**Product**
A hollow pull stud (retention knob) for BT40 toolholders. The machine's gripper pulls the holder into the spindle by it, and coolant passes through it to the cutter.

**Who needs it**
Machine shops that run through-tool coolant. A leaking stud wets the spindle taper. A broken one drops the tool.

**Volume and cost**
- 4,000 a year, in batches
- Works cost at most €12, complete
- Special tooling at most €1 a piece over the first year's output

**Must fit (heights from the holder's small end face)**
- Holder, MAS 403 BT40: M16 x 2 tapped hole, right hand; 17 mm counterbore with a chamfered mouth, for an h7 pilot up to 5 mm long; shank 25 mm long; flange at most 23 mm across
- 45 degree gripper: head 15 mm across and neck 10 mm, both 0 to -0.1; pulling face at full width 28 ±0.1 mm up; top 35 ±0.1 mm up
- The machine's coolant tube seals on the head's top face, and the drawbar knocks there to free the taper
- 19 mm spanner or stud socket

**Loads and duty**
- Gripper pull up to 15 kN; no lasting stretch at 30 kN
- Stays seated under full pull and coolant pressure, even if fitted dry (friction 0.2)
- Tightening torque below 100 N m, as more swells the holder's taper
- Up to 15,000 rpm
- At least a year of two-shift tool changes, with steel fingers rubbing the head

**Coolant**
- Water-mixed emulsion at up to 70 bar
- 20 l/min with at most 10 bar lost in the stud
- None may reach the spindle taper past the stud

# The design

**What the loads come to**

The gripper pulls with 15 kN. Coolant in the holder also pushes the stud out, over the 17 mm counterbore: 7 N/mm² x 227 mm² = 1.6 kN. Together, 16.6 kN tries to lift the stud off its seat. The interface fixes the head's diameter and pulling face, and the 60 mm length. The bore, the seal, the steel, the corners and the way to make it are still open.

**Decisions**

1. **A 4 mm bore.** It takes area from the neck, which is the thinnest section.
   - At 20 l/min the coolant runs at 26.5 m/s, a velocity pressure of 3.5 bar. With entry and wall friction the loss is about 5 bar.
   - A 3 mm bore would run at 47 m/s, and the velocity pressure alone would be 11 bar, over the limit.
   - A 5 mm bore would save a few bar but take another 7 mm² from the neck.
   - With 4 mm, the 9.95 mm neck keeps π/4 x (9.95² - 4²) = 65 mm². That gives 230 N/mm² at 15 kN and 460 N/mm² at 30 kN.

2. **The seal sits on the pilot.** Coolant can creep up the thread, so it has to be stopped before the flange.
   - A ring in the seating face would need a groove about 2 mm wide. If that ran from 17 to 21 mm across, the face would keep only 41 mm² and bear 830 N/mm² at the highest preload.
   - Sealant in the thread would change its friction, and with it the preload.
   - An O-ring round the pilot leaves the seat alone. A stock 14 x 1.5 ring stretches 4% onto a 14.6 mm groove root. In the 17 mm counterbore it has 1.2 mm of height, so its cord, thinned to 1.47 mm, is squeezed 18%. The groove is 2 mm wide and 71% full. Its edges are broken by 0.2 mm so that they don't nick the ring.

3. **Preload holds the seat shut.** Torque goes into thread lead, thread friction and seat friction.
   - Dry, at 0.2, each newton of preload costs about 4.06 N mm. Holding 16.6 kN therefore takes 67 N m, and I ask for at least 75 N m, which gives 18.5 kN before thread and seat settle.
   - The upper limit is 88 N m, so a wrench that reads a tenth low still stays under 100 N m.
   - Oiled, at 0.12 to 0.15, the range of 75 to 88 N m gives 24 to 34 kN.

4. **A full ring for the seat, with flats above it.** The seat is flat from 19 to 22.2 mm across, or 104 mm². At 34 kN it bears 330 N/mm².
   - Spanner flats cut right through the flange, 18.9 mm apart, would remove the seat on two sides. They stop 1.8 mm above it and leave a round rim.
   - A hexagon would need six cuts. Two opposite flats need two and keep the stud balanced.
   - Their upper edges are bevelled to lead a socket on from above.

5. **Thread and relief.** The thread has six full turns. Stripping them means shearing about 6 x 62 mm², which is worth 215 mm² in tension. The 13 mm relief above has 120 mm², so the thread is not the weak link. At 34 kN the relief carries 283 N/mm² of tension and, with the twist of tightening, about 340 N/mm² combined. Relief and nose are both 13 mm across, under the 13.45 mm thread root, so the threading tool runs clear at both ends.

6. **A hard skin on a tough core.** The fingers rub the head at every change, while the neck is pulled again and again.
   - A quenched and tempered steel soft enough to be tough would wear under the fingers. Hardened right through, it would be sensitive to notches at the neck.
   - I choose case-hardening steel 16MnCr5, carburised 0.75 mm deep. Grinding leaves 0.6 mm, a fifth of the neck's 2.98 mm wall. The neck's foot isn't ground and keeps 0.75 mm, a quarter.
   - The bore must be painted against carbon. A second case from inside would bring the hard share to 45% of the wall, and to half at the foot. Nose, thread and relief are painted too, so that the thread stays tough.

7. **Corners under the head and at the flange.** A 1 mm radius joins the pulling face to the neck. It takes 0.3 mm of the face's 2.5 mm radial width; a 3 mm radius would take 0.9 mm where the fingers bear. At the flange there is room for a 4 mm radius.

8. **Corners that let a wheel run out.** Pilot and seat are both ground. An undercut between them, 0.28 mm into the pilot and 0.05 mm into the seat, frees the wheel's corner and leaves no fillet to foul the counterbore. The neck's foot is turned to its final 9.95 mm, up to 11 mm above the seat, and the wheel grinds the neck above down to the same size, so it needn't follow the large radius. With the grinding allowance left on, the foot would be 10.25 mm across, 0.25 mm over the gripper's limit. The price is closer turning, within 0.05 mm either way.

9. **A head that opens the fingers.** A 30 degree cone, 4 mm high, leads up to the 15 mm land. The top keeps a flat ring, from 6 to about 9 mm across, for the coolant tube's seal and the drawbar's knock.

**From bar to ground stud**

Turning from 24 mm bar wastes steel: about 213 g goes in for a 68 g product. Forging would save some of it, but the tooling limit allows only €4,000 for dies, and the thread, neck, bore and working faces would still need cutting. Bar wins.

- **Turn the head end:** half the bore, then head, neck, flange and rim. The head is turned before the neck is thinned. The neck's foot gets its final size here.
- **Mill the two flats,** which are open at the top and sides.
- **Turn the thread end,** held by flange and head: the rest of the bore, nose, relief, pilot, undercut and groove, and the thread last, so that nothing grips it afterwards.
- **Carburise, quench and temper,** with the stop-off paint of decision 6.
- **Blacken.** Black oxide adds no measurable thickness to the thread.
- **Grind head, neck, pilot and seat** between centres, with about 0.15 mm a side to remove from the diameters. The 60 degree mouths of the bore are the centres, so no extra holes are needed.
- **Crack test, gauge, wash and oil.**
- **Buy the O-ring:** nitrile, 70 Shore A, a stock size with no mould to pay for.

**Fitting the ring and the stud**

1. Wash the stud, blow out the bore, and gauge the thread, pilot, neck's foot and height of the pulling face.
2. Cover the thread with a thin sleeve. Slide the greased ring over it from the nose, over the land and into its groove. The flange blocks the way from the head.
3. Check the ring for twists and cuts, and pack.
4. The user oils thread and seat, starts the stud by hand and tightens it to 75 to 88 N m. The counterbore's chamfer squeezes the ring as the pilot enters.

**Check against the brief**

- **Holder interface:** met. M16 x 2, pilot 16.99 mm across and 5 mm long, shank 25 mm, flange 23 mm. The flange's diameter and the pilot's length stand at their limits, so their tolerances may only run downwards.
- **Gripper interface:** head 14.95 mm, neck 9.95 mm, face at 28 mm and top at 35 mm are met. The neck is straight from 10 mm above the seat upwards. The radius below is wider, and fingers that can't close round it could let the tool fall, so before release it must be tested for clearance to the fingers.
- **Coolant tube and knock:** the flat ring is there; sealing on it is to be tested.
- **Spanner:** 18.9 mm across flats, met. The flats bear on only 3.1 mm of height. At 88 N m that is about 11 kN on 6 x 3.1 mm, or 590 N/mm² on average, so marking is to be tested.
- **15 kN pull and 30 kN without stretch:** 230 and 460 N/mm² in the neck. The core should reach about 980 N/mm² in strength; its yield is to be tested.
- **Seated when fitted dry:** not shown. At a friction of 0.2 there is 18.5 kN against 16.6 kN. The margin is thin: a wrench that reads a tenth high leaves 16.8 kN, and thread and seat lose some of that as they settle. This loss must be worked out and measured before release, and the least torque raised above 75 N m to cover it. The instructions call for oil, but the seat must hold without it.
- **Torque below 100 N m:** met, 88 N m.
- **15,000 rpm:** balance to be tested.
- **One year's life:** missed until a trial proves it. The 1 mm radius under the head is the likely place for a crack, so users should look there every month. A fine crack is easily missed and a broken stud drops the tool, so before release repeated pulls at 15 kN must prove well over a year's life, and a number of tool changes must be set for replacing the stud, no fewer than a year's but well inside the proven life. The model doesn't have this number yet. Wear isn't shown either: the pulls must be made with steel fingers that close and open on the head, and the pulling face gauged afterwards.
- **Flow:** about 5 bar lost by estimate, to be tested.
- **No leak at 70 bar:** to be tested.
- **Cost:** not costed, so the €12 works cost and the €1 for special tooling both stay open until material, each operation and the fixtures are priced. Bar stock, a stock ring, two flats and bore mouths that serve as centres all help.
- **Rust:** the ground faces lose their black oxide and rely on oil, which the emulsion can wash off. This stays open: they must be tested in emulsion, and an interval set for oiling them again.

design.py (build123d, millimetres) builds the pieces and their assembly, and ends with product, the parts list, where each made piece names the folder of its shop programs. Its other words: bodies: what moves as one, the first standing still; order: each copy with the way it comes from, and how far; part_of: the larger machine; yearly: how many are made in a year; spec: the ratings, loads, sizes and flows of such a product.

FILE: design.py
"""Hollow through-coolant pull stud for BT40 toolholders, with an O-ring on its pilot."""
from math import radians, tan

from build123d import *


# The stud stands on its nose; its axis is z. Sizes that mate are drawn inside their tolerance, not at its limit.
LENGTH = 60
SEAT_Z = 25  # the face that bears on the holder's small end

# Nose, thread and relief: ISO metric M16 x 2 - 6g, right hand, for the BT40 holder's tapped hole
NOSE_D, NOSE_L, NOSE_CHAMFER = 13, 2.7, 0.5
THREAD_D, PITCH, THREAD_ANGLE = 16, 2, 60
CREST_D, ROOT_D, ROOT_W = 15.9, 13.45, 0.35  # pitch diameter 14.58; the rounded root is drawn flat
THREAD_TOP_Z = 16  # six full turns, which strip at about twice the load that breaks the relief
RUN_IN_Z, TURNS = 2, 8  # the groove begins on the +x side, clear of the nose
RELIEF_D, RELIEF_R = 13, 0.8

# Pilot: MAS 403 BT40, 17 h7 in the holder's counterbore
PILOT_D, PILOT_L, EDGE_BREAK = 17 - 0.01, 5, 0.2
RING_Z, RING_BORE, RING_CORD = 22.4, 14, 1.5
GROOVE_D, GROOVE_W, GROOVE_R = 14.6, 2, 0.2  # in a 17 mm bore: 18% squeeze, 71% fill

# Grinding undercut in pilot and seat: the wheel's corner runs free, and only the flat ring outside it bears on the holder
UNDERCUT_L, UNDERCUT_R = 0.8, 0.4  # it leaves the pilot at 45 degrees
SEAT_INNER_D, UNDERCUT_ANGLE = 19, 3  # where and how steeply it runs out into the seat

COLLAR_D, COLLAR_H, COLLAR_CHAMFER = 23, 1.3, 0.4
FLANGE_D, FLANGE_H, FLANGE_CHAMFER = 22.4, 6, 0.6
FLATS_AF, FLATS_H, FLATS_R = 19 - 0.1, 4.2, 0.5

# Neck and head: MAS 403 P40T-1, for the 45 degree gripper of a BT40 spindle
NECK_D, NECK_R = 10 - 0.05, 1
FOOT_R = 4  # the neck's foot is turned to its final size, up to 11 above the seat, so the wheel stays clear of this radius
HEAD_D, PULL_H, PULL_ANGLE = 15 - 0.05, 28, 45
LEAD_H, LEAD_ANGLE, TOP_R = 4, 30, 1

# Coolant bore; its two mouths are also the centres for grinding
BORE_D = 4
MOUTH_D, MOUTH_ANGLE = 6, 60

FLANK = tan(radians(THREAD_ANGLE / 2))
THREAD_FOOT_Z = NOSE_L + (CREST_D - NOSE_D) / 2 * FLANK
RELIEF_Z = THREAD_TOP_Z + (CREST_D - RELIEF_D) / 2
PILOT_Z = SEAT_Z - PILOT_L
UNDERCUT_Z, UNDERCUT_SLOPE = SEAT_Z - UNDERCUT_L, tan(radians(UNDERCUT_ANGLE))
UNDERCUT_RUN = (UNDERCUT_L + (SEAT_INNER_D - PILOT_D) / 2 * UNDERCUT_SLOPE) / (1 - UNDERCUT_SLOPE)  # to where its flanks meet
COLLAR_TOP_Z = SEAT_Z + COLLAR_H
FLANGE_FOOT_Z = COLLAR_TOP_Z + (COLLAR_D - FLANGE_D) / 2
FLANGE_TOP_Z = SEAT_Z + FLANGE_H
LEDGE_Z = FLANGE_TOP_Z - FLATS_H
PULL_Z = SEAT_Z + PULL_H
NECK_TOP_Z = PULL_Z - (HEAD_D - NECK_D) / 2 / tan(radians(PULL_ANGLE))
LEAD_Z = LENGTH - LEAD_H
TOP_D = HEAD_D - 2 * LEAD_H * tan(radians(LEAD_ANGLE))

# The turned outline from the nose up: radius, height and, where the corner is rounded, its fillet
NOSE = [(NOSE_D / 2 - NOSE_CHAMFER, 0), (NOSE_D / 2, NOSE_CHAMFER), (NOSE_D / 2, NOSE_L), (CREST_D / 2, THREAD_FOOT_Z)]
RELIEF = [(CREST_D / 2, THREAD_TOP_Z), (RELIEF_D / 2, RELIEF_Z, RELIEF_R), (RELIEF_D / 2, PILOT_Z, RELIEF_R)]
PILOT = [(PILOT_D / 2 - EDGE_BREAK, PILOT_Z), (PILOT_D / 2, PILOT_Z + EDGE_BREAK)]
UNDERCUT = [(PILOT_D / 2, UNDERCUT_Z), (PILOT_D / 2 - UNDERCUT_RUN, UNDERCUT_Z + UNDERCUT_RUN, UNDERCUT_R), (SEAT_INNER_D / 2, SEAT_Z)]
COLLAR = [(COLLAR_D / 2 - COLLAR_CHAMFER, SEAT_Z), (COLLAR_D / 2, SEAT_Z + COLLAR_CHAMFER), (COLLAR_D / 2, COLLAR_TOP_Z)]
FLANGE = [
    (FLANGE_D / 2, FLANGE_FOOT_Z),
    (FLANGE_D / 2, FLANGE_TOP_Z - FLANGE_CHAMFER),
    (FLANGE_D / 2 - FLANGE_CHAMFER, FLANGE_TOP_Z),
    (NECK_D / 2, FLANGE_TOP_Z, FOOT_R),
]
NECK = [(NECK_D / 2, NECK_TOP_Z, NECK_R)]
HEAD = [(HEAD_D / 2, PULL_Z), (HEAD_D / 2, LEAD_Z), (TOP_D / 2, LENGTH, TOP_R)]

# Seal groove, with both edges broken so that they don't nick the ring
GROOVE_LOW_Z, GROOVE_HIGH_Z = RING_Z - GROOVE_W / 2, RING_Z + GROOVE_W / 2
GROOVE = [
    (PILOT_D / 2, GROOVE_LOW_Z - EDGE_BREAK),
    (PILOT_D / 2 - EDGE_BREAK, GROOVE_LOW_Z),
    (GROOVE_D / 2, GROOVE_LOW_Z, GROOVE_R),
    (GROOVE_D / 2, GROOVE_HIGH_Z, GROOVE_R),
    (PILOT_D / 2 - EDGE_BREAK, GROOVE_HIGH_Z),
    (PILOT_D / 2, GROOVE_HIGH_Z + EDGE_BREAK),
]

# Section of the cut for one flat: bevelled at the top, rounded at the ledge
FLAT = [
    (COLLAR_D / 2, LEDGE_Z),
    (COLLAR_D / 2, FLANGE_TOP_Z + FLANGE_CHAMFER),
    (FLATS_AF / 2 - 2 * FLANGE_CHAMFER, FLANGE_TOP_Z + FLANGE_CHAMFER),
    (FLATS_AF / 2, FLANGE_TOP_Z - FLANGE_CHAMFER),
    (FLATS_AF / 2, LEDGE_Z, FLATS_R),
]


def section(corners):
    """A face in the XZ plane through the corners, with their fillets."""
    with BuildSketch() as sketch:
        Polygon(*[corner[:2] for corner in corners], align=None)
        for x, z, radius in (corner for corner in corners if len(corner) == 3):
            fillet(sketch.vertices().sort_by_distance((x, z))[0], radius)
    return Plane.XZ * sketch.face()


def thread_turn():
    """One turn of the thread's groove."""
    depth = (CREST_D - ROOT_D) / 2 + 0.1
    root, mouth = ROOT_W / 2, ROOT_W / 2 + depth * FLANK
    vee = [(ROOT_D / 2, -root), (ROOT_D / 2 + depth, -mouth), (ROOT_D / 2 + depth, mouth), (ROOT_D / 2, root)]
    with BuildPart() as turn:
        with BuildLine() as helix:
            Helix(PITCH, PITCH, ROOT_D / 2)
        sweep(section(vee), helix.line, is_frenet=True)
    return turn.part


def make_stud():
    outline = section([(0, 0), *NOSE, *RELIEF, *PILOT, *UNDERCUT, *COLLAR, *FLANGE, *NECK, *HEAD, (0, LENGTH)])
    groove, flat, turn = section(GROOVE), section(FLAT), thread_turn()
    with BuildPart() as stud:
        revolve(outline, Axis.Z)
        revolve(groove, Axis.Z, mode=Mode.SUBTRACT)
        # Coolant bore, countersunk at each end
        with Locations(Plane.XY.offset(LENGTH), -Plane.XY):
            CounterSinkHole(BORE_D / 2, MOUTH_D / 2, LENGTH / 2, MOUTH_ANGLE)
        # Two spanner flats, opposite each other for balance
        for side in (0, 180):
            extrude(flat.rotate(Axis.Z, side), COLLAR_D / 2, both=True, mode=Mode.SUBTRACT)
        # Thread
        for k in range(TURNS):
            add(Pos(0, 0, RUN_IN_Z + k * PITCH) * turn, mode=Mode.SUBTRACT)
    return stud.part


def make_o_ring():
    """As it sits, stretched 4% onto the groove's root."""
    # The stretch thins the cord by 0.03; it is drawn at its full size
    with BuildPart() as ring:
        Torus((GROOVE_D + RING_CORD) / 2, RING_CORD / 2)
    return ring.part


if __name__ == "__main__":
    assembly = Compound(children=[
        Location((0, 0, 0)) * make_stud(),  # Stud-1
        Location((0, 0, RING_Z)) * make_o_ring(),  # O-ring-1
    ])

product = {
    "name": "Through-coolant pull stud BT40, 45 degrees",
    "yearly": 4000,
    "part_of": "BT40 toolholder",
    "pieces": {
        "Stud": {
            "folder": "stud",
            "material": "case-hardening steel 16MnCr5",
            "finish": "blackened steel",  # head, neck, pilot and seat are ground bright after blackening
            "threads": [{"male": True, "d": THREAD_D, "pitch": PITCH, "from": [0, 0, NOSE_L], "to": [0, 0, RELIEF_Z]}],
        },
        "O-ring": {"bought": f"ORING {RING_BORE}x{RING_CORD}", "material": "rubber NBR", "finish": "black rubber"},
    },
    "bodies": {"stud": ["Stud-1", "O-ring-1"]},
    "order": [
        {"put": ["Stud-1"]},
        {"put": ["O-ring-1"], "from": [0, 0, -1], "travel": SEAT_Z},
    ],
    # Rated for the 15 kN of a BT40 gripper and for coolant at 70 bar, which together lift the seat with 16.6 kN.
    # It is tightened to 75 to 88 N m with thread and seat oiled (friction 0.12 to 0.15), for about 24 to 34 kN of preload.
    # Fitted dry (0.2) at the least torque it still has 18 kN, and the seat stays shut.
    "spec": {
        "size": [COLLAR_D, COLLAR_D, LENGTH],
        "grams": 68,
        "mates": [["Stud-1", "BT40 pull stud"]],
        "loads": [
            # The gripper pulls all round the cone under the head, and the holder's thread holds against it
            {"on": "Stud-1", "newtons": 15000, "way": [0, 0, 1], "at": [0, 0, PULL_Z]},
            {"in": "Stud-1", "bar": 70},
        ],
        # The medium is a water-mixed cutting emulsion
        "flows": [{"of": "water", "bar": 70, "in": [0, 0, LENGTH - 1], "out": [0, 0, 1], "bore": BORE_D}],
    },
}
